**Hand-over after the visit: arc welding robot arm**

The customer sells complete welding cells from a catalogue to small fabrication shops. Its buyers weld frames and brackets in short runs, and can't find welders. It needs a floor-standing six-axis arc welding robot arm, 300 a year.

**What it must do**
- Reach 1500 mm from its turning axis, with 6 kg (60 N) on the tool flange.
- Turn at least 150° to each side. The first three axes must make 150°/s, the wrist axes 300°/s.
- Return to a point within 0.1 mm.
- Weld at 200 A without a break, on 1.2 mm wire.
- Get the torch inside frames without a cable catching on clamps.
- Carry its own wire feeder and a 15 kg basket spool (BS 300). The cells have no room for a stand.

**Where it works**
Grinding dust and spatter. ISO 10218-1 applies: the arm stays put when power fails, and the first three axes are stopped mechanically if control fails.

**What it meets**
- The customer's cabinet: six 200 V servo drives, with a 72-pole size 16B connector, 10 A a contact.
- The power source's 12-pole M23 control plug, and a 6 mm gas hose.
- Torch holders for an 80 mm pilot, six M4 on a 68 mm circle and a 4 mm dowel.
- Concrete floors, or pedestals with M16 threads on a 300 mm square.

**Limits**
No more than 300 kg with a full spool and whatever it stands on, so that a small shop crane can place it. The arm should cost us at most 12,000 euros to make, without cabinet and power source.

**Our side**
We are a general machine builder with machining, gear cutting, grinding, sheet metal, welding, printing and paint shops. Foundries, forges, moulders, extruders, heat treaters and electronics assemblers supply us.

## Design

### What 6 kg at 1500 mm asks

I number the axes J1 (turret) to J6 (tool flange). J2 stands 180 mm ahead of J1. The lower arm is 610 mm long, and the wrist centre lies 680 mm along and 200 mm above the elbow. Reach to the wrist centre is 180 + 610 + √(680² + 200²) = 1,499 mm. With the wrist straight the flange, 115 mm further on, reaches 1,610 mm.

The payload alone loads J2 with 60 N × 1.43 m = 86 N·m. With the arm, feeder and torch I estimate 459 N·m, still to be tested.

J2 can push with 1,029 N·m. The robot's weight resists tipping over the side of its plate with only 236 kg × 9.81 × 0.265 m = 614 N·m, so the floor plate must be anchored.

### Where to put motors, spool and torch cable

| Choice | Taken | Alternative, and why it loses |
|---|---|---|
| Torch cable | Along the J4 axis: through a 50 mm tube, past the forearm's beam, and through a 50 mm bore in the wrist | Outside: it needs slack for 310° of J4 and 410° of J6, and that loop catches on clamps |
| Elbow drive | On the elbow axis | At the shoulder, with a parallel link: takes 8.2 kg × 9.81 × 0.61 m = 49 N·m off J2, but can't pass its dead centres, so the elbow loses its 253° swing; more links and bearings to pay for |
| Lower arm | One hollow arm on one side | A fork: its second leg would have to pass the J3 motor |
| Spool | On the turret | On the elbow: 15.6 kg × 9.81 × 0.61 m = 93 N·m more on J2 |
| J5 and J6 motors | 305 and 365 mm behind the wrist centre, with belts | In the wrist: a 130 mm drum round a 50 mm bore leaves 40 mm, walls included, for a 40 mm motor |
| Large links | Sand castings | Die castings: at 300 a year the dies wouldn't pay |

### What each axis needs and gets

| Axis | Motor and ratio | Needed, N·m | Rated / peak, N·m |
|---|---|---|---|
| J1 | 1 kW, 96/25 × 32.54 = 125 | Lifts nothing; about 70 kg·m² stretched (estimate), so peak gives 13 rad/s² | 315 / 945 |
| J2 | 2 kW, 121 | 459 (estimate) | 412 / 1,029 |
| J3 | 1 kW, 121 | 152 (estimate) | 167 / 412 |
| J4 | 400 W, 60/36 × 50 = 83 | Payload: 60 × 0.115 = 6.9 | 43 / 92 |
| J5 | 150 W, 32/20 × 50 = 80 | Payload: 6.9 | 19 / 44 |
| J6 | 100 W, 5 × 32/20 × 85/17 = 40 | None if centred; 10/60 allows 0.17 m off axis | 10 / 20 |

J2's motor could hold 6.37 × 121 × 0.8 = 617 N·m; its reducer sets the rating. A welding arm seldom stands fully stretched, but the brief asks for 6 kg there too. The reducer's 412 N·m is no limit of strength, but the load that it bears for 6,000 hours at 15 rpm, or 90°/s. At a mean of 5 rpm, or 30°/s, the same life allows 412 × (15/5)^0.3 = 573 N·m, which covers the 459. J2 creeps while it welds, so its mean speed should stay below that.

J1 to J3 use bought cycloidal reducers with their own main bearings. J4 and J5 use strain wave units. J4's bearing takes 129 N·m of tilt. The payload brings 60 × 0.555 = 33 N·m, and forearm, wrist and torch about 50 more by estimate.

Six M14 screws join the lower arm to J2. At peak torque each carries 1,029 / 0.278 m (the sum of their radii) = 3.7 kN, by friction.

### A wrist that stays open

J6's motor drives a belt, a shaft through the J5 reducer, a pair of mitre gears, and a 17-tooth pinion on an 85-tooth hollow spindle. The wheel is split. Eight springs of about 23 N, at 34 mm radius, turn its halves apart with 23 × 8 × 0.034 = 6 N·m, which takes up the tooth play. Above 6 N·m at the flange, in one direction, that play opens.

The gearhead and mitre gears leave about 1.7 arcmin. At the torch tip, 57 mm off axis, that is 0.03 mm.

### Stops and brakes

Every axis motor has a spring-applied brake. J1's dog meets polyurethane buffers on the base, 30 mm wide and 14 mm high. These are too small: at 175°/s, or 3.05 rad/s, the stretched arm brings ½ × 70 × 3.05² = 326 J. Even squeezed flat, a buffer would have to push with 326 / 0.014 = 23 kN on average, or 33 MPa. At J2 and J3 a dog on the lower arm carries polyurethane blocks, 111 mm from the axis. J2's peak gives 1,029 / 0.111 = 9.3 kN on about 1,150 mm², or 8 MPa. The blocks are changed from outside.

### Pieces, materials and processes

| Pieces | Material | Process, and what it asks |
|---|---|---|
| Base, turret | Cast iron | Sand cast round cores, milled; 3 mm of stock. J2 never lifts them, so the cheaper, heavier metal serves |
| Lower arm, elbow housing, forearm, wrist housing | Aluminium A356-T6 | Sand cast round cores, milled; drafted walls |
| Turret lid, shoulder cap, J4 and forearm covers | Aluminium A356 | Sand cast rim down, rim faced |
| J1 gears | 16MnCr5 | Turned, hobbed, case-hardened, bore ground |
| J6 gears, tool flange | 42CrMo4 | Turned, gears hobbed, induction-hardened, seats ground |
| Cross shaft; J1 cable tube | 42CrMo4; C45 | Turned; the tube's seal track ground |
| Pulleys, bearing cap, guide bush, gland flange, torch mount | Aluminium 6061-T6 | Turned, then milled or drilled |
| J4 hollow shaft; J4 cable tube | 7075-T6; 6061-T6 | Turned; sawn from drawn tube |
| Floor plate, brackets, small lids | S235; forearm hatch 5052-H32 | Laser-cut, some bent |
| Feeder box; its shelf | DC01; 6061-T6 | Laser-cut, box bent |
| Insulator, conduit clamp; J4 tube bush | Acetal | Cut from plate; turned |
| Gaskets | NBR | Cut from sheet |

Motors, reducers, bearings, seals, belts, torch, wire drive and spool holder are bought. J1 and J3 share one motor type; J5 and J6 share a motor plate and a pulley.

### Cables, gas and welding current

Fine single wires, thin encoder cables and the gas hose rise through a 57 mm bore in J1, with 540 mm free to twist. Under the turret lid those for J3 to J6, and the hose, plug into the arm's own set. This runs in conduit: a loop at the shoulder, then inside the lower arm, then a loop at the elbow.

J2 draws 9.9 A a phase, so each phase gets two contacts of the main connector. Two 50 mm² welding cables carry 200 A at 2 A/mm². The wire drive stands on 18 mm of acetal, which keeps welding current out of the castings and bearings. The torch's hose pack ends on a swivel held by the wrist housing, so J6 doesn't twist it.

### Building and servicing it

The turret gets its J1 reducer on the bench, is lowered on to the base and is bolted from below. The J1 motor, J2 drive and lower arm follow, then the elbow with its J3 and J4 drives, the forearm, and the bench-built wrist. Torch, feeder, harnesses, covers and spool come last. Three M16 threads in the turret take eye bolts for lifting.

The encoder batteries come out on a hatch in the rear plate, still plugged in. The arm's cables are changed as one set.

### Check against the brief

- **Reach 1500 mm:** met at the flange, 1,610 mm; the wrist centre reaches 1,499 mm.
- **6 kg:** to be tested at full stretch. J2's 459 N·m there, an estimate, is above its reducer's 412 at 15 rpm, but within the 573 at 5 rpm and under half its peak. Reducer life there is to be tested too. J3's 152 N·m, also an estimate, is less than a tenth below its 167 at 15 rpm, but at 5 rpm the same life allows 167 × 3^0.3 = 232. With its centre at the flange, J4 to J6 hold the payload within their ratings.
- **150° each side:** met, 165°.
- **Speed:** set to 175, 175 and 185°/s, and 330°/s or more at the wrist. To be tested, as the motors then run above the 3,000 rpm of their rating.
- **0.1 mm return:** to be tested.
- **200 A:** to be tested. The torch is rated at 350 A, but the 70 mm² in its hose pack carries 2.9 A/mm².
- **No catching cables:** missed, as the loops at shoulder and elbow aren't fit for release. The torch cable needs no loop at the wrist, but lies open beside the forearm's beam for about 400 mm. Loops remain at shoulder and elbow, and the welding wire's 2.1 m hose hangs behind the arm. By estimate they bend to 50 to 60 mm where 80 is usual, so the cable set is a wearing part. Worn insulation could bare 200 V or the welding current and cause a shock or fire, so before release the loops must be made wide enough to bend no tighter than 80 mm in any pose. Still to be worked out, over J2's 210° and J3's 253°, are the length of each loop, where its ends are held and which way they leave. The loops will stand out further, and the test among clamps must cover that. The model doesn't have this change yet: it still has the loops that bend to 50 to 60 mm. The torch's pack also bends tightly with J4 and J5 near their ends. Its radius there must be worked out and compared with the torch maker's limit; if it is tighter, the range of J5 must be cut.
- **Feeder and spool on board:** met, with the feeder on the elbow and a BS 300 holder for 15 kg on the turret.
- **Dust and spatter:** seven covers have gaskets; to be tested.
- **Power and control failure:** brakes on six axes, stops on three; to be tested. J1's stop misses, as its buffers can't take the 326 J. Larger buffers or shock absorbers, with a lug and dog to suit, must be designed before release, and aren't in the model yet. Buffers must be changed after a full-speed hit. The stops don't keep the arm out of the floor or itself; the controller must.
- **Cabinet, control plug, gas, torch holder, pedestal:** met, by a 72-pole 16B connector with at most 5.7 of 10 A a contact, a 12-pole M23 socket, a coupling for 6 mm hose, an 80 mm pilot with six M4 on 68 mm and a 4 mm dowel, and four holes for M16 on a 300 mm square.
- **Concrete floor:** to be tested. The plate takes four M20 anchors, whose hold depends on the concrete.
- **300 kg:** met, 236 kg by estimate; 10% more would be 260 kg.
- **12,000 euros:** not costed. Prices of bought parts and castings, and our shop hours, must be added up before release. Sand castings, flat laser-cut parts and shared motors serve it.

design.py (build123d, millimetres) builds the pieces and their assembly, and ends with product, the parts list, where each made piece names the folder of its shop programs. Its other words: bodies: what moves as one, the first standing still; joins: how the copies of a body hold; joints: a tree, each at 0 in the pose drawn; couples: gears, screws, belts and cables; springs: their two ends; cables: drawn only; order: each copy with the way it comes from, and how far; show: about six seconds of the product at work; yearly: how many are made in a year; spec: the ratings, loads, sizes and flows of such a product; drives: what moves each axis; tools: tool points with their payload; unit: two parts of one bought reducer or screw; harnesses: wires and cables with their ends, holds and runs, cut to length. Part 1 of 5:

FILE: design.py
"""Six-axis arc welding robot with a hollow wrist: 1500 mm reach, 6 kg payload."""
import math
from collections import namedtuple
from functools import cache

from build123d import *


# A pattern of holes in a face. kind: tap, tap through, clear or countersunk (size is the screw's), drill or ream; sink: depth of a counterbore.
Holes = namedtuple("Holes", "face spots kind size depth sink", defaults=(0,))
# A stepped bore in a face: (diameter, depth) from the mouth inward. seats: how many of the steps have a lead-in.
Bore = namedtuple("Bore", "face steps seats", defaults=(1,))
Motor = namedtuple("Motor", "frame circle screw pilot pilot_high shaft shaft_long key flange stator brake encoder plugs_out grams")
Cycloidal = namedtuple("Cycloidal", "output long case case_ends flange flange_ends circle bolts screw")
StrainWave = namedtuple("StrainWave", "output output_long bore nose nose_from flange flange_ends tail tail_to hub hub_bore long circle bolts screw")
# below, above: (diameter, length) of the hubs under the flange and over the teeth
Pulley = namedtuple("Pulley", "teeth bore below above key screw_z")
# x: of the joint on the lower arm; dog, half: the dog's direction there, and the angle from it to each buffer's middle; r, z: that middle; buffer: long, wide, high
Stop = namedtuple("Stop", "limits x dog half r z buffer")
X, Y, Z = Vector(1, 0, 0), Vector(0, 1, 0), Vector(0, 0, 1)


def face(origin, normal, x_dir=None):
    return Plane(origin, x_dir or (Y if abs(Vector(normal).X) > 0.99 else X), normal)


def level(z, x=0, y=0):
    return face((x, y, z), Z)


def under(z, x=0, y=0):
    return face((x, y, z), -Z)


def polar(r, angle):
    return r * math.cos(math.radians(angle)), r * math.sin(math.radians(angle))


def circle(d, count, start=0):
    return [polar(d / 2, start + 360 * k / count) for k in range(count)]


def grid(xs, ys):
    return [(x, y) for x in xs for y in ys]


def swung(spots, angle):
    c, s = polar(1, angle)
    return [(x * c - y * s, x * s + y * c) for x, y in spots]


def flipped(spots):
    """The same spots, seen from the mating face."""
    return [(x, -y) for x, y in spots]


# ---------------------------------------------------------------- axes
SHOULDER_X, SHOULDER_Z, ARM_LONG, ROLL_RISE, FOREARM_LONG, FLANGE_X = 180, 475, 610, 200, 680, 115
LEAN, BEND = 24.5, 62
J2_RANGE, J3_RANGE = (-70, 140), (-83, 170)  # J2 forward from upright, J3 up from level
FLOOR_PLATE = 20
# Base and turret have z up. The other links have x along them and z toward the lower arm's side.
FOOT = Pos(0, 0, FLOOR_PLATE)
ARM = FOOT * Pos(SHOULDER_X, 0, SHOULDER_Z) * Rot(90, 0, 0) * Rot(0, 0, 90 + LEAN)
ELBOW = ARM * Pos(ARM_LONG, 0, 0) * Rot(0, 0, -90 - LEAN)
FOREARM = ELBOW * Pos(FOREARM_LONG, ROLL_RISE, 0)
WRIST = FOREARM * Rot(0, 0, -BEND)

# ---------------------------------------------------------------- shop standards
STOCK, DRAFT, LEAD_IN, SLIP = 3, 1.5, 0.6, 0.04  # machining stock, pattern draft, chamfer, a pilot's clearance
EDGE, BACKLASH, PRESS, LID_SHEET = 0.4, 0.05, 0.02, 2  # broken edge; backlash in modules; grip of an N7 bearing seat
MILLED, BOND, NIP = 0.02, 0.02, 0.1  # the middle of H7 in a spigot over 100; play for retaining compound; gap under a cap that clamps a bearing
GASKET, GASKET_GAP = 1, 0.8  # soft NBR sheet under every cover, squeezed 20%
SEAL_LEAD = (2, 5)  # rise and length of the cone that leads a shaft into a lip seal, DIN 3760
KEY, KEY_LONG, KEY_SEAT = 3, 12, 1.8  # parallel key DIN 6885 A, as on the 8 mm motor shafts, and its depth in the shaft
DOWEL, DOWEL_LONG, DOWEL_PLAY, ZERO_PIN = 4, 10, 0.02, 4  # an axis is at zero when the zero pin passes through the holes of both its links
FACE_CORD, FACE_SEAT = 2, (5.4, 1.6)  # O-rings between faces: the seat squeezes them 20%, and round a pilot they fill 73% of it
PITCH = {3: 0.5, 4: 0.7, 5: 0.8, 6: 1, 8: 1.25, 10: 1.5, 12: 1.75, 14: 2, 16: 2, 20: 1.5, 32: 1.5, 40: 1.5}  # M20 to M40: gland threads, EN 60423
CLEAR = {3: 3.4, 4: 4.5, 5: 5.5, 6: 6.6, 8: 9, 10: 11, 12: 13.5, 14: 15.5, 16: 18}
KEYWAY = {3: 1.4, 5: 2.3, 6: 2.8}  # depth in the hub by width, DIN 6885
SINK = {3: 6.5, 4: 8, 5: 10, 6: 11, 8: 15, 16: 34}
CLINCH_HOLE, COUNTERSINK = 5.4, 2.24  # a countersunk head in diameters, ISO 10642


def ring_seat(d, below=0):
    """The step of a bore that holds an O-ring of that inside diameter: round a pilot at the mouth, or by its outside further down."""
    return round(d + (2 * FACE_CORD if below else FACE_SEAT[0]), 1), below + FACE_SEAT[1]


# ---------------------------------------------------------------- bought drives
MOTOR_130 = Motor(130, 145, 8, 110, 6, 22, 55, 6, 12, 120, 38, 32, Z, 9000)  # 2 kW, 6.37 N m
MOTOR_80 = Motor(80, 90, 6, 70, 3, 19, 35, 6, 8, 98, 35, 22, Y, 3500)  # 1 kW, 3.18 N m
MOTOR_60 = Motor(60, 70, 5, 50, 3, 14, 30, 5, 7, 86, 32, 20, Y, 1900)  # 400 W, 1.27 N m
MOTOR_40 = Motor(40, 46, 4, 30, 2.5, 8, 25, 3, 6, 76, 31, 20, -Y, 780)  # 150 W, 0.48 N m
GEARMOTOR = MOTOR_40._replace(stator=64, plugs_out=Y, grams=650)  # 100 W, 0.32 N m
GEARHEAD_LONG = 42
RV_50C = Cycloidal(150, 76, 182, (8, 76), 222, (32, 56), 204, 8, 10)
RV_40E = Cycloidal(132, 76, 160, (8, 66), 190, (24, 48), 175, 16, 8)
RV_20E = Cycloidal(98, 65, 124, (8, 55), 145, (20, 40), 135, 16, 6)
WAVE_32 = StrainWave(86, 24, 55.1, 94, 5, 113, (10, 35), 93, 55, 67, 55.1, 62.5, 102, 12, 4)  # large-bore series, as FBS-32-2UH; it bears 129 N m of tilt
WAVE_17 = StrainWave(52, 14, 13, 62, 5, 80, (14, 22), 56, 32, 36, 13, 36, 71, 8, 4)
J1_BOLT_START, J1_FACE_RING, CENTRE_RING = 22.5, 70, 22
J1_RATIO, J2_RATIO, J3_RATIO, WAVE_RATIO, GEARHEAD_RATIO = 32.54, 121, 121, 50, 5

# ---------------------------------------------------------------- hard stops of J2 and J3
# A cast dog on the lower arm carries two polyurethane blocks, which meet a cast lug of the next link just past each end of the range.
# They bear the drive's peak torque with 8 MPa or less, take a run at full speed in half their height, and are changed from outside.
J2_STOP = Stop(J2_RANGE, 0, -19, 22, 111, 85, (50, 25, 30))
J3_STOP = Stop(J3_RANGE, ARM_LONG, 174, 29, 111, 101, (18, 40, 20))
OVERRUN, BUFFER_FOOT, BUFFER_PITCH = 2, 5, 22

# ---------------------------------------------------------------- base
DRUM_R, DRUM_TOP, BASE_WALL, FOOT_LONG, FOOT_WIDE, FOOT_HIGH = 175, 216, 7, 396, 424, 24
BOX_REAR, BOX_HALF, BOX_TOP, BOX_MIDDLE = -290, 100, 213, 108
DECK_UNDER, DECK_TOP, DECK_THICK, J1_SEAT, J1_TUBE = 140, 159, 16, 162, 65
LUG_X, LUG_HALF, LUG_TOP, STOP_Z, J1_BUFFER, ZERO_THICK = (-222, -184), 20.3, 256, 238, (30, 14), 12
FOOT_HOLES = Holes(level(FOOT_HIGH), grid((-150, 150), (-150, 150)), "clear", 16, FOOT_HIGH, 1.5)
FOOT_JACKS = Holes(level(FOOT_HIGH), grid((-115, 115), (-186, 186)), "tap through", 12, FOOT_HIGH)
J1_PILOT = Bore(level(J1_SEAT + 3), [(RV_50C.output + MILLED, 3), ring_seat(J1_FACE_RING, 3), (J1_TUBE, J1_SEAT + 3 - DECK_UNDER)])
J1_TUBE_SEAL = Bore(under(DECK_UNDER), [ring_seat(J1_TUBE), (J1_TUBE, 5)], 2)
J1_CARRIER = Holes(under(DECK_UNDER), [polar(62.5, a + b) for a in (90, 210, 330) for b in (-20, 0, 20)], "clear", 10, J1_SEAT - DECK_UNDER)
J1_TUBE_TAPS = Holes(under(DECK_UNDER), circle(80, 3, 90), "tap", 5, 10)
J1_DRAIN = Holes(under(DECK_UNDER), [polar(60, 150)], "tap through", 10, J1_SEAT - DECK_UNDER)  # old grease leaves under the reducer
DRAIN_RING = 13
J1_DRAIN_SEAL = Bore(level(J1_SEAT, *flipped(J1_DRAIN.spots)[0]), [(DRAIN_RING + 2 * FACE_CORD, FACE_SEAT[1])], 0)
BASE_EARTH_TAP = Holes(under(DECK_UNDER), [polar(78, 170)], "tap", 5, 11)  # in the bare, machined seat
TIE_FOOT = [(4, 56), (4, 72)]
BOX_FACE = face((BOX_REAR, 0, BOX_MIDDLE), -X, -Y)
BOX_TAPS = Holes(BOX_FACE, grid((-86, 86), (-88, 0, 88)), "tap", 6, 11)
BUFFER_TAPS = [Holes(face((sum(LUG_X) / 2, s * LUG_HALF, STOP_Z), (Y * s).rotate(Axis.X, s * DRAFT)), [(0, 0)], "tap", 8, 12) for s in (-1, 1)]
ZERO_TAPS = Holes(level(LUG_TOP, sum(LUG_X) / 2), grid((-8,), (-10, 10)), "tap", 5, 9)
LABEL_HOLES = Holes(face((0, -BOX_HALF - 3, 0), -Y), grid((-278, -176), (150, 198)), "drill", 4, 6)

# ---------------------------------------------------------------- turret
SKIRT_UNDER, SKIRT_TOP, J1_MOTOR_SEAT, TUB_HALF, TURRET_WALL = 218, 283, 286, 105, 6
TUB_FROM, TUB_STEP = 260, 20
TUB_REAR = (150, 200, 227, 239, 244, 245, 245, 245, 245, 245, 245, 245, 245, 245, 245, 245)
TUB_FRONT = (150, 154, 158, 161, 168, 185, 208, 229, 242, 248, 250, 250, 250, 248, 244, 238)
LID_SLOPE, LID_HIGH, LID_ENDS, LID_RIM = 21, 18, (-156, 160), (9, 6)  # the rim: wide, high
LID_FACE = face((-95, 0, 444), X.rotate(Axis.Y, -90 - LID_SLOPE), X.rotate(Axis.Y, -LID_SLOPE))
LID_TAPS = Holes(LID_FACE, [(-147, 0), *grid((-45, 130), (-92, 92))], "tap", 5, 9)
BARREL_R, BARREL_HALF, OUTPUT_FACE = 112, 108, 102
PAD_PLAN = [(-172, -80), (-108, -144, 20), (-66, -165, 20), (-35, -168, 40), (80, -168), (80, -40), (-172, -40)]
PAD_TOP, PAD_FRONT, POST_PAD = 400, 70, 176
J1_MODULE, J1_PINION, J1_WHEEL, J1_MESH = 1.5, 25, 96, (248, 262)
J1_MOTOR_X = -J1_MODULE * (J1_PINION + J1_WHEEL) / 2
J1_BEARING_Z, J1_SEAL_TOP, J1_SLEEVE = 265, 283, 75
J1_SPIGOT = Bore(under(SKIRT_UNDER), [(RV_50C.case + MILLED, 22)])
J1_BEARING_BORE = Bore(under(J1_BEARING_Z + 1), [(95 - PRESS, 9), (86, 10), (80, J1_SEAL_TOP - J1_BEARING_Z - 1), (71, J1_MOTOR_SEAT - J1_BEARING_Z)])
J1_MOTOR_BORE = Bore(level(J1_MOTOR_SEAT, J1_MOTOR_X), [(MOTOR_80.pilot, 5), (46, 48)])
J1_CASE_TAPS = Holes(under(SKIRT_UNDER), circle(RV_50C.circle, RV_50C.bolts, J1_BOLT_START), "tap", RV_50C.screw, 18.5)
J1_MOTOR_TAPS = Holes(J1_MOTOR_BORE.face, circle(MOTOR_80.circle, 4, 45), "tap", 6, 11)
TURRET_TIE_TAPS = Holes(level(J1_MOTOR_SEAT), swung(TIE_FOOT, 180), "tap", 5, 10)
J1_GREASE = Holes(level(J1_MOTOR_SEAT), [(2, 62)], "tap through", 10, 21)  # filler
J1_ZERO = Holes(face((-DRUM_R, 0, LUG_TOP + ZERO_THICK / 2), -X), [(0, 0)], "ream", ZERO_PIN, TURRET_WALL + 2)
DOG_TIP, DOG_HALF, DOG_ROOT, DOG_Z = 218, 14, 26, (220, 272)  # J1 stop dog
J2_NEAR, J2_FAR = (face((SHOULDER_X, s * BARREL_HALF, SHOULDER_Z), Y * s) for s in (-1, 1))
J2_SEAT = BARREL_HALF - OUTPUT_FACE + RV_40E.flange_ends[1]
J2_BORE = Bore(J2_NEAR, [(196, J2_SEAT), (RV_40E.case + MILLED, J2_SEAT + 20)], 2)
J2_CASE_TAPS = Holes(J2_NEAR.offset(-J2_SEAT), circle(RV_40E.circle, RV_40E.bolts), "tap", 8, 14)
J2_MOTOR_SEAL = Bore(J2_FAR.offset(-BARREL_HALF), [ring_seat(MOTOR_130.pilot), (MOTOR_130.pilot + MILLED, 5)], 2)
J2_WEB = 22
J2_MOTOR_BORE = Bore(J2_NEAR.offset(J2_WEB - BARREL_HALF), [(MOTOR_130.pilot + MILLED, J2_WEB)], 0)  # cut in line with the reducer's spigot
J2_ZERO_AT, J2_SWEEP = 250, 127  # direction of the zero pin; radius of the way in which the J2 dog runs
J2_ZERO = Holes(Plane(J2_NEAR.location * face((*polar(BARREL_R + 13, J2_ZERO_AT), OUTPUT_FACE + 1 - BARREL_HALF), (*polar(1, J2_ZERO_AT), 0), Z).location), [(0, 0)], "ream", ZERO_PIN, 29)
J2_VENT = Holes(J2_MOTOR_SEAL.face, [(0, -72)], "tap through", 10, J2_WEB)
J2_MOTOR_TAPS = Holes(J2_MOTOR_SEAL.face, circle(MOTOR_130.circle, 4, 45), "tap", 8, 15)
CAP_TAPS = Holes(J2_FAR, circle(208, 4, 45), "tap", 5, 11)
CAP_HIGH = 96
GLAND_FACE = face((18, -170, 339), -Y)
GLAND_BORE = Bore(GLAND_FACE, [(50, 14)])
GLAND_TAPS = Holes(GLAND_FACE, circle(74, 4, 45), "tap through", 5, 12)
SOCKET_FACE = face((-124, -128, 342), (-1, -1, 0), Z)
SOCKET_HOLE = Holes(SOCKET_FACE, [(0, 0)], "drill", 20, 14)
SOCKET_TAPS = Holes(SOCKET_FACE, [(-32, 0), (32, 0)], "tap through", 4, 10)
SPARE_TAPS = Holes(face((-87, -154.5, 346), (-1, -2, 0), Vector(2, -1, 0)), [(-14, 40), (-14, 10), (-14, -20), (14, 30), (9, -1), (14, -32)], "tap through", 6, 10)
NEAR_EYE = level(PAD_TOP - 2.5, -48, -169)
POST_FACE = face((-55, POST_PAD, 340), Y)
POST_TAPS = Holes(POST_FACE, grid((-22, 22), (-28, 28)), "tap through", 8, 13)
# The robot is lifted by three eye bolts M16, DIN 580, which stand round its centre of mass: the others go on the spool post's pad and on the barrel
FAR_EYE, TOP_EYE = level(PAD_TOP, POST_FACE.origin.X, (TUB_HALF + POST_PAD) / 2), level(SHOULDER_Z + BARREL_R + 32, SHOULDER_X)
EYE_SEAT, EYE_SINK, EYE_THREAD = 36, 1.5, 28  # spot face and thread for the collar and shank of DIN 580
EYE_TAPS = [Holes(boss.offset(-EYE_SINK), [(0, 0)], "tap", 16, EYE_THREAD) for boss in (NEAR_EYE, FAR_EYE, TOP_EYE)]

# ---------------------------------------------------------------- lower arm
ARM_LOW_R, ARM_TOP_R, ARM_BACK_R, ARM_BELLY_R, ARM_WALL = 106, 86, 1500, 690, 7
ARM_INNER, ARM_PARTING, ARM_FLOOR, ARM_EDGE, ARM_FILLET = 113, 121, 128, 26, 6
ARM_CROWN = [(-120, 148), (300, 208), (710, 158)]
POCKET_LOW_R, POCKET_TOP_R = 97, 77
# The core runs out into both pockets without a step: walls and floor thicken from the middle toward the joints
CORE_INSET, CORE_BACK_R, CORE_BELLY_R = 10, 1380, 730
CORE_FLOOR = [(-120, 142), (315, ARM_INNER + ARM_WALL), (710, 138)]
J2_BOLTS_AT = 114
J2_OUTPUT = Holes(level(ARM_FLOOR), swung(grid((-41, 41), (-27, 0, 27)), J2_BOLTS_AT), "clear", 14, ARM_FLOOR - OUTPUT_FACE)
J3_OUTPUT = Holes(level(ARM_FLOOR, ARM_LONG), swung(grid((-34, 34), (-19, 0, 19)), 66), "clear", 10, ARM_FLOOR - OUTPUT_FACE)
ARM_PILOTS = [Bore(under(OUTPUT_FACE - 3, x), [(unit.output + MILLED, 3), ring_seat(CENTRE_RING, 3)]) for x, unit in ((0, RV_40E), (ARM_LONG, RV_20E))]
ARM_GREASE = Holes(level(ARM_FLOOR), [(0, 0), (ARM_LONG, 0)], "tap through", 10, ARM_FLOOR - OUTPUT_FACE)
ARM_SPIGOTS, ARM_FACED, ARM_WASHER = (94, 72), (86, 74), 3
ARM_ZEROS = [Holes(face((x + nx * r, ny * r, OUTPUT_FACE + 1), (nx, ny, 0), Z), [(0, 0)], "ream", ZERO_PIN, 8)
             for x, r, (nx, ny) in zip((0, ARM_LONG), ARM_SPIGOTS, (polar(1, J2_ZERO_AT - 90), (0, -1)))]
CONDUIT, CONDUIT_BORE, WELD_CABLE = 40, 30, 13.6  # corrugated conduit of size 40, EN 61386-23; welding cable H01N2-D of 50 mm2
CONDUIT_NUT = 50
WELD_PAIR = 2 * WELD_CABLE
CLAMP_BORES, CLAMP_SPAN, CLAMP_RISE, CLAMP_CAP, CLAMP_THICK = (-16, 24), 88, 37, 29, 16
GUIDE_BORE_D, GUIDE_MOUTH = CONDUIT + 4, 4  # the clamp in the upper pocket grips only the welding cables: the conduit slides and turns in it
CLAMP_X, CLAMP_BITE = ARM_LONG - 50, 0.8
CLAMP_TAPS = Holes(level(ARM_FLOOR), grid((CLAMP_X,), (-CLAMP_SPAN / 2, CLAMP_SPAN / 2)), "tap", 6, 12)
# A bracket holds the conduit well inside the arm, so that its J2 loop leaves the lower pocket in a wide bend; its first screw takes the welding cables' clip
SUPPORT_AT, SUPPORT_LONG, SUPPORT_WIDE, SUPPORT_RISE, CONDUIT_BRACKET = (140, 45), 18, 48, 24, 5
BRACKET_TAPS = Holes(level(ARM_FLOOR), [(77, 2), (64, 28)], "tap", 6, 13)
WELD_CLIP, WELD_CLIP_YAW = (WELD_PAIR - CLAMP_BITE, 22), -12
CLIP_PADS, CLIP_PAD_TOP = (193, 417), 209
CLIP_TAPS = Holes(level(CLIP_PAD_TOP), grid(CLIP_PADS, (8, 68)), "tap through", 6, 15)

# ---------------------------------------------------------------- elbow housing
KNUCKLE_R, KNUCKLE_NEAR, KNUCKLE_FAR, WEB_HALF, ELBOW_WALL = 88, 107, -76, 62, 6
ROLL_R, ROLL_REAR, ROLL_FRONT, ROLL_SEAT = 79, 36, 235, 205
LEDGE_REAR, LEDGE_TOP, HEEL_AT = -124, 90, 232  # the heel is a lug under the knuckle
ROLL_LUGS, ROLL_LUG_TOP, ROLL_LUG_HALF = (70, 146), 300, 14
J3_SEAT = KNUCKLE_NEAR - OUTPUT_FACE + RV_20E.flange_ends[1]
J3_BORE = Bore(level(KNUCKLE_NEAR), [(152, J3_SEAT), (RV_20E.case + MILLED, J3_SEAT + 17)], 2)
J3_CASE_TAPS = Holes(level(KNUCKLE_NEAR - J3_SEAT), circle(RV_20E.circle, RV_20E.bolts), "tap", 6, 17)
J3_MOTOR_FACE, J3_WEB = under(14), 19
J3_MOTOR_BORE = Bore(J3_MOTOR_FACE, [(MOTOR_80.pilot, J3_WEB)])  # bored in line with the reducer's spigot
J3_ZERO = Holes(face((KNUCKLE_R - 2, 0, OUTPUT_FACE + 1), X), [(0, 0)], "ream", ZERO_PIN, 12)
J3_VENT = Holes(J3_MOTOR_FACE, [(0, -46)], "tap through", 10, J3_WEB + 1)
J3_MOTOR_TAPS = Holes(J3_MOTOR_FACE, circle(MOTOR_80.circle, 4, 45), "tap", 6, 13.5)
J4_CENTRES, J4_MOTOR_SEAT, J4_WELL, J4_BEARING_X, J4_WEB, PEAR_R, PEAR_HIGH = 118.5, 58, 49, 50, 13, 46, 16
J4_BEARING = (75, 95, 10)
ROLL_FRONT_FACE, ROLL_REAR_FACE = face((ROLL_FRONT, ROLL_RISE, 0), X, -Z), face((ROLL_REAR, ROLL_RISE, 0), -X, -Z)
J4_BORE = Bore(ROLL_FRONT_FACE, [(145, ROLL_FRONT - ROLL_SEAT), (WAVE_32.tail, ROLL_FRONT - ROLL_SEAT + J4_WEB + 1)], 2)
J4_CASE_TAPS = Holes(ROLL_FRONT_FACE.offset(ROLL_SEAT - ROLL_FRONT), circle(WAVE_32.circle, WAVE_32.bolts), "tap through", WAVE_32.screw, J4_WEB)
J4_BEARING_BORE = Bore(ROLL_REAR_FACE.offset(ROLL_REAR - J4_WELL), [(J4_BEARING[1] - PRESS, J4_BEARING_X + J4_BEARING[2] - J4_WELL), (89, 17)])
J4_MOTOR_FACE = face((J4_MOTOR_SEAT, ROLL_RISE, -J4_CENTRES), X, -Z)
J4_MOTOR_BORE = Bore(face((J4_WELL, ROLL_RISE, -J4_CENTRES), -X, -Z), [(MOTOR_60.pilot + 2, 13)])  # the motor shifts 0.75 each way on its screws to tension the belt
J4_MOTOR_TAPS = Holes(J4_MOTOR_BORE.face, circle(MOTOR_60.circle, 4, 45), "tap through", 4, J4_MOTOR_SEAT - J4_WELL)
PEAR_TAPS = Holes(ROLL_REAR_FACE, [polar(70, a) for a in (75, 145, 215, 285)] + grid((88,), (-50, 50)), "tap", 4, 10)
PASSAGE, PASSAGE_R, PASSAGE_HALF = (192, 96), 27, 70
PASSAGE_TAPS = [Holes(face((*PASSAGE, s * PASSAGE_HALF), Z * s), [(0, 0)], "tap through", 32, 18) for s in (1, -1)]
LEDGE_FACE = face((0, LEDGE_TOP, 0), Y)
LEDGE_TAPS = Holes(LEDGE_FACE, grid((-110, -65), (-45, 45)), "tap", 8, 17)
ROLL_LUG_TAPS = Holes(face((0, ROLL_LUG_TOP, 0), Y), [(x, 0) for x in ROLL_LUGS], "tap", 8, 12)
MARK_WIDE, MARK_LONG, MARK_THICK, MARK_TICK, MARK_ANGLES = 8, 20, 0.8, (0.15, 0.3), (5, 45)  # index plates at the J4 seam

# ---------------------------------------------------------------- forearm (x = 0 at the wrist centre)
NECK_REAR, NECK_SEAT = ROLL_FRONT + 2 - FOREARM_LONG, -426
BEAM_R, BEAM_SLOPE, BEAM_INNER, BEAM_PARTING, BEAM_RIM, FOREARM_WALL = 53, 16.5, 69, 77, 136, 5
HEAD_REAR, HEAD_FRONT, HEAD_UNDER, HEAD_TOP, HEAD_FAR = -402, -254, 47, 147, -54
LOBE_FRONT, LOBE_UNDER, COVER_HIGH, COVER_WALL, COVER_RIM = -314, -54, 17, 4, 4
BEAM = 180 - BEAM_SLOPE  # the way from the wrist centre to the motors
J5_CENTRES, J6_CENTRES, J5_PLATE_Z, J6_PLATE_Z, PLATE_THICK = 305, 365, 103, 120, 4
PLATE_SLOTS = [(-20.5, 29.5), (20.5, 29.5), (0, -29.5)]
ROOT_PAD, ROOT_RISE = (70, -270, 65), 4  # radius and middle of the pad that thickens the floor where the beam leaves the motor box
WINDOW_R = 7  # corners of the motors' window in that floor
J5_OUTPUT_Z = 72
J5_SEAT = J5_OUTPUT_Z + WAVE_17.flange_ends[0]
J5_BORE = Bore(level(J5_SEAT + STOCK), [(83, STOCK), (WAVE_17.nose, J5_SEAT + STOCK - BEAM_INNER)], 2)
J5_CASE_TAPS = Holes(level(J5_SEAT), circle(WAVE_17.circle, WAVE_17.bolts), "tap", 4, 10)
PLATE_TAPS = [Holes(level(z), swung([(c + x, y) for x, y in PLATE_SLOTS], BEAM), "tap", 4, 10) for c, z in ((J5_CENTRES, J5_PLATE_Z), (J6_CENTRES, J6_PLATE_Z))]
COVER_TAPS = Holes(level(BEAM_RIM), [*swung(grid((30, 240), (-46, 46)), BEAM), (HEAD_REAR + 10, LOBE_UNDER + 10), (HEAD_REAR + 10, HEAD_TOP - 10)], "tap", 4, 10)
NECK_FACE, NECK_CIRCLE = face((NECK_REAR, 0, 0), -X, -Z), 77
TUBE_BUSH, TUBE_BUSH_LONG = 60, 10  # carries the front end of the J4 cable tube
NECK_BORE = Bore(NECK_FACE, [(WAVE_32.output + MILLED, 3), (TUBE_BUSH, 3 + TUBE_BUSH_LONG), (56, NECK_SEAT - NECK_REAR + STOCK + 1)], 2)
NECK_DOWEL = Holes(NECK_FACE.offset(-3), circle(NECK_CIRCLE, 1), "ream", DOWEL, 6)
DOWEL_SLOT = (DOWEL + 1, DOWEL + DOWEL_PLAY, NECK_CIRCLE / 2)  # long, wide, radius: the pilot centres the forearm, and the reducer's dowel only clocks it in this slot
NECK_HOLES = Holes(NECK_FACE.offset(-3), circle(NECK_CIRCLE, 12, 15), "clear", 4, NECK_SEAT - NECK_REAR - 3)
HATCH_TAPS = Holes(under(HEAD_FAR), flipped([(-390, 59), (-390, 134), (-320, 134), (-266, 122), (-266, 59), (-328, 56)]), "tap", 4, 8.5)
LOBE_PORT = Holes(level(BEAM_INNER + FOREARM_WALL + 1), [(-350, -8)], "drill", 24, 7)
J5_ZERO = Holes(under(BEAM_INNER), [polar(39, -112.5)], "ream", ZERO_PIN, 6)

# ---------------------------------------------------------------- wrist (x along J6)
WRIST_R, WRIST_REAR, WRIST_FRONT, CAP_FRONT, CHEEK_R, CHEEK, HUB_R = 65, 46, 83, 108, 46, (32, 66), 29
J6_MODULE, J6_PINION, J6_WHEEL, J6_MESH = 1, 17, 85, (62, 78)
# The wheel is a scissor gear: springs in pockets of both halves turn the loose, narrow half against the pinion's other flank with 6 N m
J6_SPLIT, SPRINGS, SPRING_R, SPRING_POCKET, POCKET_RELIEF = 67, 8, 34, (13.7, 5.5, 2.5), 2
SPRING_WIRE, SPRING_D, SPRING_COILS, SPRING_FREE, SPRING_FITTED = 0.8, 4.8, 8.5, 14, 11
PINION_Z = J6_MODULE * (J6_PINION + J6_WHEEL) / 2
MITRE_MODULE, MITRE_TEETH, MITRE_BACK, MITRE_SCREW, MITRE_KEY = 1.25, 20, 25, 18.5, 17.5
SHIM, MITRE_LASH = 0.5, 0.02  # graded shims behind the mitre gears set the pair's backlash
J6_BEARING_X, J6_BEARING, GEAR_FLOOR = 80, (70, 100, 13), 59
PINION_BEARING_X = GEAR_FLOOR + NIP - 6  # the 6900 locates the pinion both ways; the 688 slides in, and is bonded where it comes to lie
WRIST_FACE = face((WRIST_FRONT, 0, 0), X, Z)
WRIST_BORE = Bore(WRIST_FACE, [(J6_BEARING[1], WRIST_FRONT - J6_BEARING_X), (92, WRIST_FRONT - GEAR_FLOOR), (72, 33), (58, WRIST_FRONT - WRIST_REAR)], 3)
RETAINER_TAPS = Holes(face((GEAR_FLOOR, 0, PINION_Z), X), grid((-15.5, 15.5), (0,)), "tap", 4, 9)
RETAINER_ROOM = (22, -17, 6.5)  # half width, bottom and top
PINION_MOUTH = Bore(RETAINER_TAPS.face.offset(WRIST_FRONT - GEAR_FLOOR), [(23.5, WRIST_FRONT - GEAR_FLOOR)])
PINION_BORE = Bore(RETAINER_TAPS.face, [(22, GEAR_FLOOR - PINION_BEARING_X), (18, GEAR_FLOOR - MITRE_BACK - 6), (16 + BOND, GEAR_FLOOR - 20)], 3)
WRIST_GREASE = Holes(under(-WRIST_R, J6_SPLIT), [(0, 0)], "tap through", 10, 20)
WRIST_CAP_TAPS = Holes(WRIST_FACE, circle(116, 6, 30), "tap", 5, 12)
WRIST_PILOT = Bore(level(J5_OUTPUT_Z + 3), [(WAVE_17.output, 3), (30, 14)])
WRIST_HOLES = Holes(under(CHEEK[0]), [polar(22, s * a) for a in (65, 105, 145) for s in (-1, 1)], "clear", 4, J5_OUTPUT_Z - CHEEK[0], 8)
WRIST_DOWEL = Holes(level(J5_OUTPUT_Z), [(-21, 0)], "ream", DOWEL, 6)
WRIST_ZERO = J5_ZERO._replace(face=under(CHEEK[0] - 3), depth=CHEEK[1] - CHEEK[0] + 4)
MITRE_LID_TAPS = Holes(WRIST_HOLES.face, circle(60, 4, 45), "tap", 4, 9.5)
MITRE_ROOM, MITRE_FLOOR = (23, 14.5), 65.5  # its front and half width
ANCHOR_TAPS = Holes(face((WRIST_REAR, 0, 0), -X, -Z), grid((50,), (-14, 14)), "tap", 4, 9)
SPINDLE_REAR, SPINDLE_FRONT, HOLLOW = WRIST_REAR + 1, 90, 50
SPINDLE_TAPS = Holes(level(SPINDLE_FRONT), circle(60, 6), "tap", 4, 10)
FLANGE_D = 80  # tool face: 80 f7 pilot, 6 x M4 on 68, one dowel
FLANGE_TAPS = Holes(level(FLANGE_X), circle(68, 6, 30), "tap", 4, 10)
FLANGE_DOWEL = Holes(level(FLANGE_X), [polar(35, 15)], "ream", DOWEL, 6)
MOUNT_FLOOR, MOUNT_FRONT, MOUNT_BORE = 8, 178, 77
MOUNT_SCREWS = [Holes(face((*polar(44, a), 148), (*polar(1, a), 0), Z), [(0, 0)], "clear", 4, 6.5) for a in range(20, 380, 60)]
SWIVEL_TUBE, SWIVEL_REAR, ANCHOR_TONGUE = (44, 48), WRIST_REAR - 5, 12
NECK_FROM, NECK_BEND_AT, NECK_RADIUS, NECK_ANGLE = 292, 535, 50, 28

# ---------------------------------------------------------------- belt drives, HTD 5M x 9
BELT_PITCH, BELT_WIDE, TEETH_WIDE, RIM = 5, 9, 11, 1.5
GROOVE_R, GROOVE_DEEP, GROOVE_FLARE, GROOVE_TIP = 1.6, 2.2, 6, 0.48  # groove H5M, ISO 13050
J4_MOTOR_PULLEY = Pulley(36, MOTOR_60.shaft, (26, 7.5), None, MOTOR_60.key, -4.8)
J4_JOURNAL = J4_BEARING[0]
J4_SHAFT_PULLEY = Pulley(60, J4_JOURNAL + 0.08, (81, 2.5), (85, 8), KEY, 15)
WRIST_MOTOR_PULLEY = Pulley(20, MOTOR_40.shaft, (20, 8), None, MOTOR_40.key, -4.8)
FLANGE_SEAT = Bore(level(TEETH_WIDE), [(20, 4)], 0)  # takes that pulley's second flange
J5_PULLEY = Pulley(32, WAVE_17.hub_bore, (WAVE_17.hub_bore + 4 - SLIP, 2.5), None, 0, None)
J6_PULLEY = Pulley(32, 8, (14, 4.5 - SHIM), (19, 8), KEY, 15)
J4_TEETH_X, J5_TEETH_Z = 46, J5_OUTPUT_Z + WAVE_17.long + RIM
J6_TEETH_Z = J5_TEETH_Z + J6_PLATE_Z - J5_PLATE_Z
J4_OUTPUT_X = FOREARM_LONG + NECK_REAR + 3
J4_HUB_X = J4_OUTPUT_X - WAVE_32.long
J4_HUB_SPOTS, J5_HUB_SPOTS = circle(61, 6), circle(27, 4, 45)
CROSS_BEARINGS = (PINION_Z + MITRE_BACK, J5_TEETH_Z + TEETH_WIDE - 5)

# ---------------------------------------------------------------- connector plate and battery board
PANEL, HEAVY_AT, ROUND_AT, GAS_AT, DRAIN_AT, EARTH_AT = 4, (19, -24), (58, 48), (-40, 58), (8, 56), (60, -5)
PANEL_TIE_AT = (-6, -55)
HEAVY_SPOTS = grid((-16, 16), (-51.5, 51.5))  # size 16B bulkhead housing, EN 175301-801
ROUND_SPOTS = grid((-13, 13), (-13, 13))
BOARD_AT, BOARD_SIZE, BOARD_THICK, SPACER = (-44, -18), (100, 56), 1.6, 10
HATCH, HATCH_SPOTS = 3, grid((-16, 16), (-57, 57))  # the board comes out on its hatch, still plugged in
BOARD_HOLE, BOARD_SPOTS = 3.2, grid((-45, 45), (-23, 23))
CELL_X, CELL_ROWS, CELL_PEGS = 15, (17.5, -0.5), [(-2.75, -6), (-49.25, 6)]  # two AA holders

# ---------------------------------------------------------------- wire feeder (z up from the shelf) and spool
FEEDER_X, SHELF, FEEDER_HALF, FEEDER_WIDE, FEEDER_HIGH, CHASSIS, HOOD, HOOD_R = -138, 10, 111, 86, 190, 2, 1.5, 9
WIRE_Z = ROLL_RISE - LEDGE_TOP - SHELF
WALL_TOP, TAB_WIDE, TAB_Z, LIP_HIGH, HOOD_RETURN = 186, 22, (10, 172), 22, 146
HOOD_SPOTS, SIDE_SPOTS = grid((-98, 98), (20, 160)), grid((-98, 98), (20, 130))
LIP_SPOTS = grid((-50, 50), (14,))
INSULATOR, INSULATOR_SPOTS, DRIVE_SPOTS = 18, grid((-84, 84), (-12, 22)), grid((-56, 34), (-15, 23))
ROLL_D, ROLL_SPOTS = 30, grid((-24, 24), (WIRE_Z - 15.05, WIRE_Z + 15.05))
CONTROL_AT, WELD_AT, GAS_PIPE_AT, WALL_CLIP_AT = (-55, 140), (58, 56), (80, WIRE_Z), (58, 72)
GAS_BARB, GAS_HOLE = 68, 14  # the barb is at welding potential, and ends well inside the box
SPOOL_AT, GUIDE_SLOPE, GUIDE_LONG, GUIDE_WIDE, GUIDE_THICK, GUIDE_LEG, GUIDE_EYE, POST_THICK = (-115, -127), 220, 274, 90, 6, 100, 80, 8
SPOOL_SPOTS = circle(78, 3, 65)
TIE_THICK, TIE_X, TIE_Z = 3, -12, 110
CLIP_BORE, ARM_BUNDLE, WRIST_BUNDLE, CLIP_REACH, TORCH_CABLE, TORCH_HOLE, BOOT_LONG = 10.6, 22.5, 13.5, 14, 23, 36, 20


# ================================================================ features
def figure(corners):
    """A closed outline through (x, y) corners; a third number rounds that corner."""
    with BuildSketch() as sketch:
        with BuildLine():
            Polyline([c[:2] for c in corners], close=True)
        make_face()
        for x, y, r in (c for c in corners if len(c) > 2):
            fillet(sketch.vertices().sort_by_distance((x, y, 0))[0], r)
    return upward(sketch.face())


def upward(outline):
    return outline if outline.normal_at().Z > 0 else -outline


def disc(r, x=0, y=0):
    return Face(Wire.make_circle(r, level(0, x, y)))


def oblong(x0, x1, y0, y1, r=0):
    return figure([(x, y, r) if r else (x, y) for x, y in ((x0, y0), (x1, y0), (x1, y1), (x0, y1))])


def sector(r0, r1, half):
    """A part of a ring, so many degrees to each side of the x axis."""
    with BuildSketch() as sketch:
        with BuildLine():
            outer = ThreePointArc(polar(r1, -half), (r1, 0), polar(r1, half))
            inner = ThreePointArc(polar(r0, half), (r0, 0), polar(r0, -half))
            Line(outer @ 1, inner @ 0)
            Line(inner @ 1, outer @ 0)
        make_face()
    return upward(sketch.face())


def slot(long, wide, x=0):
    with BuildSketch() as sketch:
        with Locations((x, 0)):
            SlotOverall(long, wide)
    return sketch.face()


def pear(r0, r1, centres):
    """Two circles on the x axis and their tangents."""
    angle = math.degrees(math.acos((r0 - r1) / centres))
    (ax, ay), (bx, by) = polar(r0, angle), polar(r1, angle)
    with BuildSketch() as sketch:
        with BuildLine():
            ThreePointArc((ax, ay), (-r0, 0), (ax, -ay))
            Line((ax, -ay), (centres + bx, -by))
            ThreePointArc((centres + bx, -by), (centres + r1, 0), (centres + bx, by))
            Line((centres + bx, by), (ax, ay))
        make_face()
    return upward(sketch.face())


def pad(outline, plane, high, taper=0, edge=0, mode=Mode.ADD):
    """Extrudes an outline from a plane, with draft, and rounds its far edge."""
    with BuildPart() as part:
        extrude(plane * outline, high, taper=taper)
        if edge:
            fillet(part.faces().sort_by(Axis(plane.origin, plane.z_dir))[-1].outer_wire().edges(), edge)
    return add(part.part, mode=mode)


def pocket(outline, plane, high, taper=0, edge=0):
    return pad(outline, plane, high, taper, edge, Mode.SUBTRACT)


def parted(outline, plane, front, back, edge=0, mode=Mode.ADD):
    """A cast block that is drafted both ways from its parting plane."""
    with BuildPart() as part:
        pad(outline, plane, back, DRAFT, edge)
        mirror(about=plane, mode=Mode.REPLACE)
        pad(outline, plane, front, DRAFT, edge)
    return add(part.part, mode=mode)


def turned(profile, plane=Plane.XY, mode=Mode.ADD):
    """Revolves (radius, height) corners about the plane's normal."""
    return revolve(plane.location * (Plane.XZ * figure(profile)), Axis(plane.origin, plane.z_dir), mode=mode)


def ring(bore, d, z0, z1, plane=Plane.XY, mode=Mode.ADD):
    return turned([(bore / 2, z0), (d / 2, z0), (d / 2, z1), (bore / 2, z1)], plane, mode)


def skim(plane, outline, high=STOCK + 1):
    """Faces off the stock that stands above a plane."""
    pocket(outline, plane, high)


def bore(*bores):
    """Stepped bores, with a lead-in at every seat."""
    for b in bores:
        profile, top = [(0, 0.01)], -0.01
        for k, (d, depth) in enumerate(b.steps):
            profile += ([(d / 2 + LEAD_IN, -top), (d / 2, -top - LEAD_IN)] if k < b.seats else [(d / 2, -top)]) + [(d / 2, -depth)]
            top = depth
        turned(profile + [(0, -top)], b.face, Mode.SUBTRACT)


def drill_size(h):
    return CLEAR[h.size] if h.kind in ("clear", "countersunk") else h.size - PITCH[h.size] if "tap" in h.kind else h.size


def drill_depth(h):
    return h.depth + (2 * PITCH[h.size] if h.kind == "tap" else 0)


def drill(*patterns):
    """Holes; threads are plain, at the major diameter."""
    holes = []
    for h in patterns:
        r, deep = drill_size(h) / 2, drill_depth(h)
        wide = h.size / 2 if "tap" in h.kind else r
        mouth = [(SINK[h.size] / 2, 1), (SINK[h.size] / 2, -h.sink), (wide, -h.sink)] if h.sink else [(wide, 1)]
        if h.kind == "countersunk":
            head = COUNTERSINK * h.size / 2
            mouth = [(head, 1), (head, 0), (r, r - head)]
        core = [(r, -h.depth), (r, -deep)] if h.kind == "tap" else []
        point = r * math.tan(math.radians(30 if h.kind == "ream" else 20)) * (h.kind in ("tap", "drill", "ream"))
        with BuildPart() as tool:
            turned([(0, 1), *mouth, (wide, -h.depth), *core, (0, -deep - point)])
        holes += [place * tool.solid() for place in seats(h)]
    add(holes, mode=Mode.SUBTRACT)


def seats(h, rise=0):
    """The places of a pattern's screws, so far above its face."""
    return [h.face.location * Pos(x, y, rise) for x, y in h.spots]


def mate(h, top, depth=None, sink=0):
    """Clearance holes for a pattern, in a piece that stands on the pattern's face."""
    return Holes(level(top), h.spots, "clear", h.size, depth or top, sink)


def blend(part, feature, r, where=lambda box: True):
    """Adds a feature, and rounds the inside corner that it leaves."""
    before = part.part
    add(feature)
    fillet([e for e in new_edges(before, feature, combined=part.part) if where(e.bounding_box())], r)


# ================================================================ castings: skin, cored rooms, then the machined faces
def base_plan(inset, rear):
    r, half = DRUM_R + 5 - inset, BOX_HALF + 4 - inset
    with BuildSketch() as plan:
        add(disc(r).rotate(Axis.Z, 180))
        add(oblong(rear, 0, -half, half, 9))
        fillet([v for v in plan.vertices() if abs(math.hypot(v.X, v.Y) - r) < 0.01], 72 + inset)
    return plan.face()


@cache
def base_skin():
    with BuildPart() as part:
        pad(base_plan(0, BOX_REAR - 5.8), level(-STOCK), BOX_TOP + STOCK, 1.1, 3)
        pad(oblong(-FOOT_LONG / 2, FOOT_LONG / 2, -FOOT_WIDE / 2, FOOT_WIDE / 2, 34), level(-STOCK), FOOT_HIGH + STOCK, DRAFT, 4)
        turned([(0, 12), (192, 12), (192, FOOT_HIGH - 0.5), (DRUM_R + 5, FOOT_HIGH + 1, 10), (DRUM_R + 3, 44), (0, 44)])  # blend into the foot
        pad(disc(DRUM_R - 1), level(BOX_TOP - 4), DRUM_TOP + STOCK - BOX_TOP + 4, DRAFT)
        pad(oblong(*LUG_X, -LUG_HALF - 0.68, LUG_HALF + 0.68, 5), level(BOX_TOP - 1), LUG_TOP - BOX_TOP + 1 + STOCK, DRAFT, 3)  # J1 stop lug
        well = DRUM_R - BASE_WALL
        turned([(0, 230), (well, 230), (well - 2, DECK_TOP, 8), (86, DECK_TOP, 4), (84, J1_SEAT + 3 + STOCK), (0, J1_SEAT + 3 + STOCK)], mode=Mode.SUBTRACT)
    return part.part


@cache
def base_room():
    with BuildPart() as part:
        pad(base_plan(BASE_WALL, BOX_REAR + 16), level(-STOCK - 10), BOX_TOP - BASE_WALL + STOCK + 10, 1.1, 4)
        deck = DECK_TOP - DECK_THICK
        turned([(29, 230), (DRUM_R + 0.5, 230), (DRUM_R + 0.5, deck, 6), (88, deck, 4), (84, DECK_UNDER - STOCK), (29, DECK_UNDER - STOCK)], mode=Mode.SUBTRACT)
        for angle in (45, 135, 225, 315):  # ribs under the deck
            pocket(figure([(88, deck + 2), (94, deck - 28, 10), (180, deck - 34), (180, deck + 2)]), Plane.XZ.rotated((0, 0, angle)).offset(-4.5), 9)
        pocket(oblong(LUG_X[0] - 20, -DRUM_R + 4, -50, 50, 8), level(BOX_TOP - 22), 22)  # backs the stop lug
        pad(oblong(-76, 76, -78, 78, 12), BOX_FACE.offset(-24), 44)
    return part.part


def make_base():
    with BuildPart() as part:
        add(base_skin())
        add(base_room(), mode=Mode.SUBTRACT)
        skim(under(0), disc(400))
        skim(under(DECK_UNDER), disc(86))
        skim(level(DRUM_TOP), disc(DRUM_R + 2))
        skim(J1_PILOT.face, disc(90))
        skim(BOX_FACE, disc(200), 10)
        skim(ZERO_TAPS.face, disc(30))
        bore(J1_PILOT, J1_TUBE_SEAL, J1_DRAIN_SEAL)
        drill(FOOT_HOLES, FOOT_JACKS, J1_CARRIER, J1_TUBE_TAPS, J1_DRAIN, BASE_EARTH_TAP, BOX_TAPS, LABEL_HOLES, ZERO_TAPS, *BUFFER_TAPS)
    return part.part


def tub(inset):
    """The turret's body, lofted through level sections and cut off at the lid's slope."""
    sections = []
    for k, (rear, front) in enumerate(zip(TUB_REAR, TUB_FRONT)):
        wall = [inset * math.hypot(1, (row[min(k + 1, len(row) - 1)] - row[max(k - 1, 0)]) / (2 * TUB_STEP)) for row in (TUB_REAR, TUB_FRONT)]
        x0, x1 = wall[0] - rear, front - wall[1]
        with BuildSketch() as section:
            SlotOverall(x1 - x0, 2 * (TUB_HALF - inset))
        sections.append(level(TUB_FROM + k * TUB_STEP, (x0 + x1) / 2) * section.face())
    with BuildPart() as part:
        loft(sections)
        split(bisect_by=LID_FACE.offset(-13 if inset else STOCK), keep=Keep.BOTTOM)
    return part.part


def side_pad(inset):
    """The bulge that carries the conduit gland and the feeder's socket."""
    front, top = PAD_FRONT - inset, PAD_TOP + 4 - inset
    with BuildPart() as part:
        pad(Face(figure(PAD_PLAN).outer_wire().offset_2d(-inset)) if inset else figure(PAD_PLAN), level(298 if inset else 230), 200)
        pad(figure([(-110, 240), (front, 240), (front, top, 58 - inset), (-190, top), (-190, 300)]), Plane.XZ, 180, 2, mode=Mode.INTERSECT)
        fillet([e for e, box in ((e, e.bounding_box()) for e in part.edges()) if box.max.Y < -70 and box.max.Z > 300 and (box.min.Z > 330 or box.min.X > 45)], 6)
        pad(figure([(-30, 270), (-150, 270), (-185, 305), (-185, 430), (-30, 430)]), Plane.YZ.offset(-200), 300, mode=Mode.INTERSECT)
    return part.part


def stop_dog():
    flank = [(DRUM_R - 8, DOG_ROOT + 6), (DRUM_R + 11, DOG_HALF, 10), (DOG_TIP + 1, DOG_HALF)]
    with BuildPart() as part:
        parted(oblong(DRUM_R - 6, DOG_TIP, *DOG_Z, 3), Plane.XZ, DOG_ROOT + 8, DOG_ROOT + 8)
        pad(figure(flank + [(x, -y, *r) for x, y, *r in flank[::-1]]), level(SKIRT_UNDER), SKIRT_TOP - SKIRT_UNDER, mode=Mode.INTERSECT)
    return part.part


SEAM_ASIDE = Plane.XY.rotated((0, 0, 100))

def stop_ends(s, lug=False):
    """The drafted faces of the dog on which the buffers stand, or those of the lug that they meet."""
    low, high = s.limits
    half, at, lean = (180 - (high - low) / 2 - OVERRUN - s.half, 270 + s.dog - (low + high) / 2, DRAFT) if lug else (s.half, s.dog, -DRAFT)
    return [Plane(Rot(0, 0, at + side * half) * face((s.r, -side * s.buffer[2] / 2, s.z), (Y * side).rotate(Axis.X, side * lean)).location) for side in (-1, 1)]


def drafted(r0, r1, root, tip):
    lean = abs(tip - root) * math.tan(math.radians(DRAFT))
    return [(r0, root), (r1, root), (r1 - lean, tip), (r0 and r0 + lean, tip)]


def stop_block(s, r0, r1, root, tip, lug=False):
    """The dog or the lug: the part of a ring that lies between its ends."""
    with BuildPart() as part:
        turned(drafted(r0, r1, root, tip), SEAM_ASIDE)
        for plane in stop_ends(s, lug):
            split(bisect_by=plane, keep=Keep.BOTTOM)
        fillet([e for e in part.edges() if e.bounding_box().size.Z > 1], 3)
    return part.part


def buffer_taps(s):
    long, wide, _ = s.buffer
    return [Holes(Plane(Pos(s.x, 0) * plane.location), circle(BUFFER_PITCH, 2, 90 * (long > wide)), "tap", 4, 10.5) for plane in stop_ends(s)]


@cache
def turret_skin():
    with BuildPart() as skirt:
        turned([(0, SKIRT_UNDER - STOCK), (DRUM_R, SKIRT_UNDER - STOCK), (DRUM_R, SKIRT_TOP - 2, 9), (0, SKIRT_TOP + 6)])
    with BuildPart() as barrel:
        parted(disc(BARREL_R + 3).rotate(Axis.Z, 200), J2_NEAR.offset(-BARREL_HALF), BARREL_HALF + STOCK, BARREL_HALF + STOCK)
    with BuildPart() as part:
        add(tub(0))
        blend(part, skirt.part, 12)
        blend(part, barrel.part, 5)
        turned([(0, 0.8), (20, 0, 2), (21, -26, 10), (34, -36), (0, -36)], TOP_EYE.rotated((0, 0, 45)))
        blend(part, side_pad(0), 4, lambda box: box.max.Z > SKIRT_TOP + 2)
        pad(disc(46), GLAND_FACE.offset(-12), 12 + STOCK, 5)
        pad(oblong(-16, 16, -112, 0, 3), face(NEAR_EYE.origin + Y * 14, -Y), 14, DRAFT)
        turned([(0, 0), (15, -0.4, 2), (15, -110, 10), (0, -110)], NEAR_EYE)  # lifting-eye boss
        pad(figure([(-36, 18), (-36, 14), (-14, 2.5, 7), (-14, -5), (14, -5), (14, 1.5, 6), (28, 1.5), (28, 18)]), NEAR_EYE.offset(-92), 88)  # its blends
        pad(oblong(-42, 42, -61.5, 62, 14), POST_FACE.offset(-76), 76 + STOCK, DRAFT)
        add(stop_dog())
        add(J2_NEAR.offset(-BARREL_HALF).location * stop_block(J2_STOP, 100, J2_SWEEP, 0, BARREL_HALF + STOCK, True))  # what is left of the barrel's near end stops J2; its lower tip stands a little out from under the arm
    return part.part


@cache
def turret_room():
    shoulder, wall = J2_NEAR.offset(-BARREL_HALF), TURRET_WALL
    seat = BARREL_HALF - J2_SEAT + STOCK
    with BuildPart() as dog_way:
        turned([(80, seat), (J2_SWEEP, seat, 3), (J2_SWEEP + 2, 130), (80, 130)], shoulder)
        add(shoulder.location * stop_block(J2_STOP, 60, 150, seat, 135, True), mode=Mode.SUBTRACT)
    with BuildPart() as backing:  # of the dog's way and its two ends
        ring(0, 2 * (J2_SWEEP + wall + 1), seat - wall, 120, shoulder)
        add(shoulder.location * stop_block(J2_STOP._replace(half=J2_STOP.half + 10), 60, 150, 0, 135, True), mode=Mode.SUBTRACT)
    with BuildPart() as part:
        add(tub(wall))
        pad(lid_plan(21), LID_FACE.offset(-20), 40)
        add(side_pad(8))
        pocket(disc(16), NEAR_EYE.offset(-38), 38)
        pad(oblong(-33, 33, -50, 41, 8), POST_FACE.offset(-90), 78, edge=4)
        pocket(oblong(-15, 15, -15, 30, 8), FAR_EYE.offset(-42), 42)
        split(bisect_by=level(SKIRT_TOP - 1), keep=Keep.TOP)
        for outline in (disc(52), oblong(-16, 20, -82, 84, 8)):
            pocket(outline, level(SKIRT_TOP - 2), J1_MOTOR_SEAT - SKIRT_TOP + 2)
        pocket(oblong(-43, 43, -43, 43, 8), J1_MOTOR_BORE.face.offset(-6), 6 + STOCK)
        ring(0, 2 * BARREL_R - 2, -120, 120, shoulder, Mode.SUBTRACT)
        add(backing.part, mode=Mode.SUBTRACT)
        add(dog_way.part)
        turned([(0, 130), (95, 130), (95, seat, 3), (77, seat), (77, seat - 20), (70, seat - 20), (70, 22, 3), (50, 22), (50, -STOCK), (86, -STOCK), (87, 30, 4), (104, 30, 4), (104, -84, 6), (96, -92), (96, -130), (0, -130)], shoulder)
        pad(disc(9, *J2_VENT.spots[0]), J2_VENT.face.offset(-J2_VENT.depth - 16), 16)  # grease way to the vent
        pad(oblong(-28, 28, 14, 84, 14), face((SHOULDER_X - 125, 0, SHOULDER_Z - 20), X, -Z), 42)  # window for the J2 leads
        low = SKIRT_UNDER - 20
        turned([(0, low), (DRUM_R - wall, low), (DRUM_R - wall, SKIRT_TOP - 9, 6), (119, SKIRT_TOP - 9, 6), (116, low + 10), (88, low + 10), (88, 237), (84, 237), (84, 266, 5), (33, 266), (33, 300), (0, 300)])
        pocket(oblong(DRUM_R - 2 * wall, DRUM_R, -50, 50), level(low), SKIRT_TOP - 6 - low)  # backs the stop dog
        for y in (-DOG_ROOT, DOG_ROOT):  # ribs from there to the reducer's boss
            pocket(oblong(108, DRUM_R, y - 4, y + 4), level(SKIRT_UNDER + 4), SKIRT_TOP - SKIRT_UNDER - 10)
    return part.part


def make_turret():
    with BuildPart() as part:
        add(turret_skin())
        add(turret_room(), mode=Mode.SUBTRACT)
        skim(under(SKIRT_UNDER), disc(DRUM_R + 2))
        skim(LID_FACE, oblong(-180, LID_ENDS[1] + 8, -TUB_HALF - 1, TUB_HALF + 1))
        for plane, r in ((J1_MOTOR_BORE.face, 62), (J2_NEAR, J2_SWEEP), (J2_FAR, BARREL_R + 3), (J2_MOTOR_SEAL.face, 94), (GLAND_FACE, 47), (POST_FACE, 72)):
            skim(plane, disc(r))
        for eye in EYE_TAPS:
            skim(eye.face, disc(EYE_SEAT / 2))
        bore(J1_SPIGOT, J1_BEARING_BORE, J1_MOTOR_BORE, J2_BORE, J2_MOTOR_SEAL, J2_MOTOR_BORE, GLAND_BORE)
        drill(J1_CASE_TAPS, J1_MOTOR_TAPS, TURRET_TIE_TAPS, J1_GREASE, J2_CASE_TAPS, J2_MOTOR_TAPS, J2_VENT, CAP_TAPS, LID_TAPS)
        drill(GLAND_TAPS, SOCKET_HOLE, SOCKET_TAPS, SPARE_TAPS, *EYE_TAPS, POST_TAPS, J1_ZERO, J2_ZERO)
    return part.part


def lid_plan(inset):
    half, (rear, front) = TUB_HALF - 4 - inset, LID_ENDS
    with BuildSketch() as plan:
        with BuildLine():
            nose = ThreePointArc((rear + inset + half, half), (rear + inset, 0), (rear + inset + half, -half))
            FilletPolyline(nose @ 1, (front - inset, -half), (front - inset, half), nose @ 0, radius=30 - inset)
        make_face()
    return upward(plan.face())


LID_HOLES = mate(LID_TAPS, LID_RIM[1], sink=1)


@cache
def lid_skin():
    with BuildPart() as part:
        pad(lid_plan(0), level(-STOCK), LID_RIM[1] + STOCK, 5, 2.5)
        pad(lid_plan(LID_RIM[0]), level(-STOCK), LID_HIGH + STOCK, 5, 10)
        for x, y in LID_TAPS.spots:
            pocket(disc(6.5, x, y), LID_HOLES.face, LID_HIGH, -3)
    return part.part


@cache
def lid_room():
    with BuildPart() as part:
        pad(lid_plan(LID_RIM[0] + 5), level(-STOCK), LID_HIGH + STOCK - COVER_WALL, 5, 6)
        for x, y in LID_TAPS.spots:
            pocket(disc(11, x, y), level(-STOCK), LID_HIGH, -3)
    return part.part


def make_turret_lid():
    with BuildPart() as part:
        add(lid_skin())
        add(lid_room(), mode=Mode.SUBTRACT)
        skim(under(0), disc(250))
        drill(LID_HOLES)
    return part.part


CAP_EAR, CAP_FLUTES = 8, circle(212, 4, 45)
CAP_HOLES = mate(CAP_TAPS, CAP_EAR + 1, sink=1)


@cache
def cap_skin():
    with BuildPart() as part:
        pad(disc(BARREL_R), level(-STOCK), CAP_HIGH + STOCK, 2, 14)
        for x, y in CAP_FLUTES:
            pocket(disc(9, x, y), CAP_HOLES.face, CAP_HIGH, -2)
    return part.part


@cache
def cap_room():
    with BuildPart() as part:
        pad(disc(BARREL_R - 4.5), level(-STOCK), CAP_HIGH + STOCK - 4.5, 2, 10)
        for x, y in CAP_FLUTES:
            pocket(disc(13, x, y), level(-STOCK), CAP_HIGH, -2)
    return part.part


def make_shoulder_cap():
    with BuildPart() as part:
        add(cap_skin())
        add(cap_room(), mode=Mode.SUBTRACT)
        skim(under(0), disc(150))
        drill(CAP_HOLES)
    return part.part


def arm_plan(inset, back_r=ARM_BACK_R, belly_r=ARM_BELLY_R):
    """Two bosses, joined by a convex back and a hollow belly."""
    def touch(r, side):
        a, b = r + side * ARM_LOW_R, r + side * ARM_TOP_R
        x = (a * a - b * b + ARM_LONG ** 2) / (2 * ARM_LONG)
        centre = Vector(x, -math.sqrt(a * a - x * x))
        ends = [boss + (centre - boss).normalized() * side * (size - inset) for boss, size in ((X * 0, ARM_LOW_R), (X * ARM_LONG, ARM_TOP_R))]
        return ends[0], centre + Y * (r + side * inset), ends[1]
    back, belly = touch(back_r, -1), touch(belly_r, 1)
    with BuildSketch() as plan:
        with BuildLine():
            ThreePointArc(*belly)
            ThreePointArc(belly[2], (ARM_LONG + ARM_TOP_R - inset, 0), back[2])
            ThreePointArc(*back[::-1])
            ThreePointArc(back[0], (inset - ARM_LOW_R, 0), belly[0])
        make_face()
    return upward(plan.face())
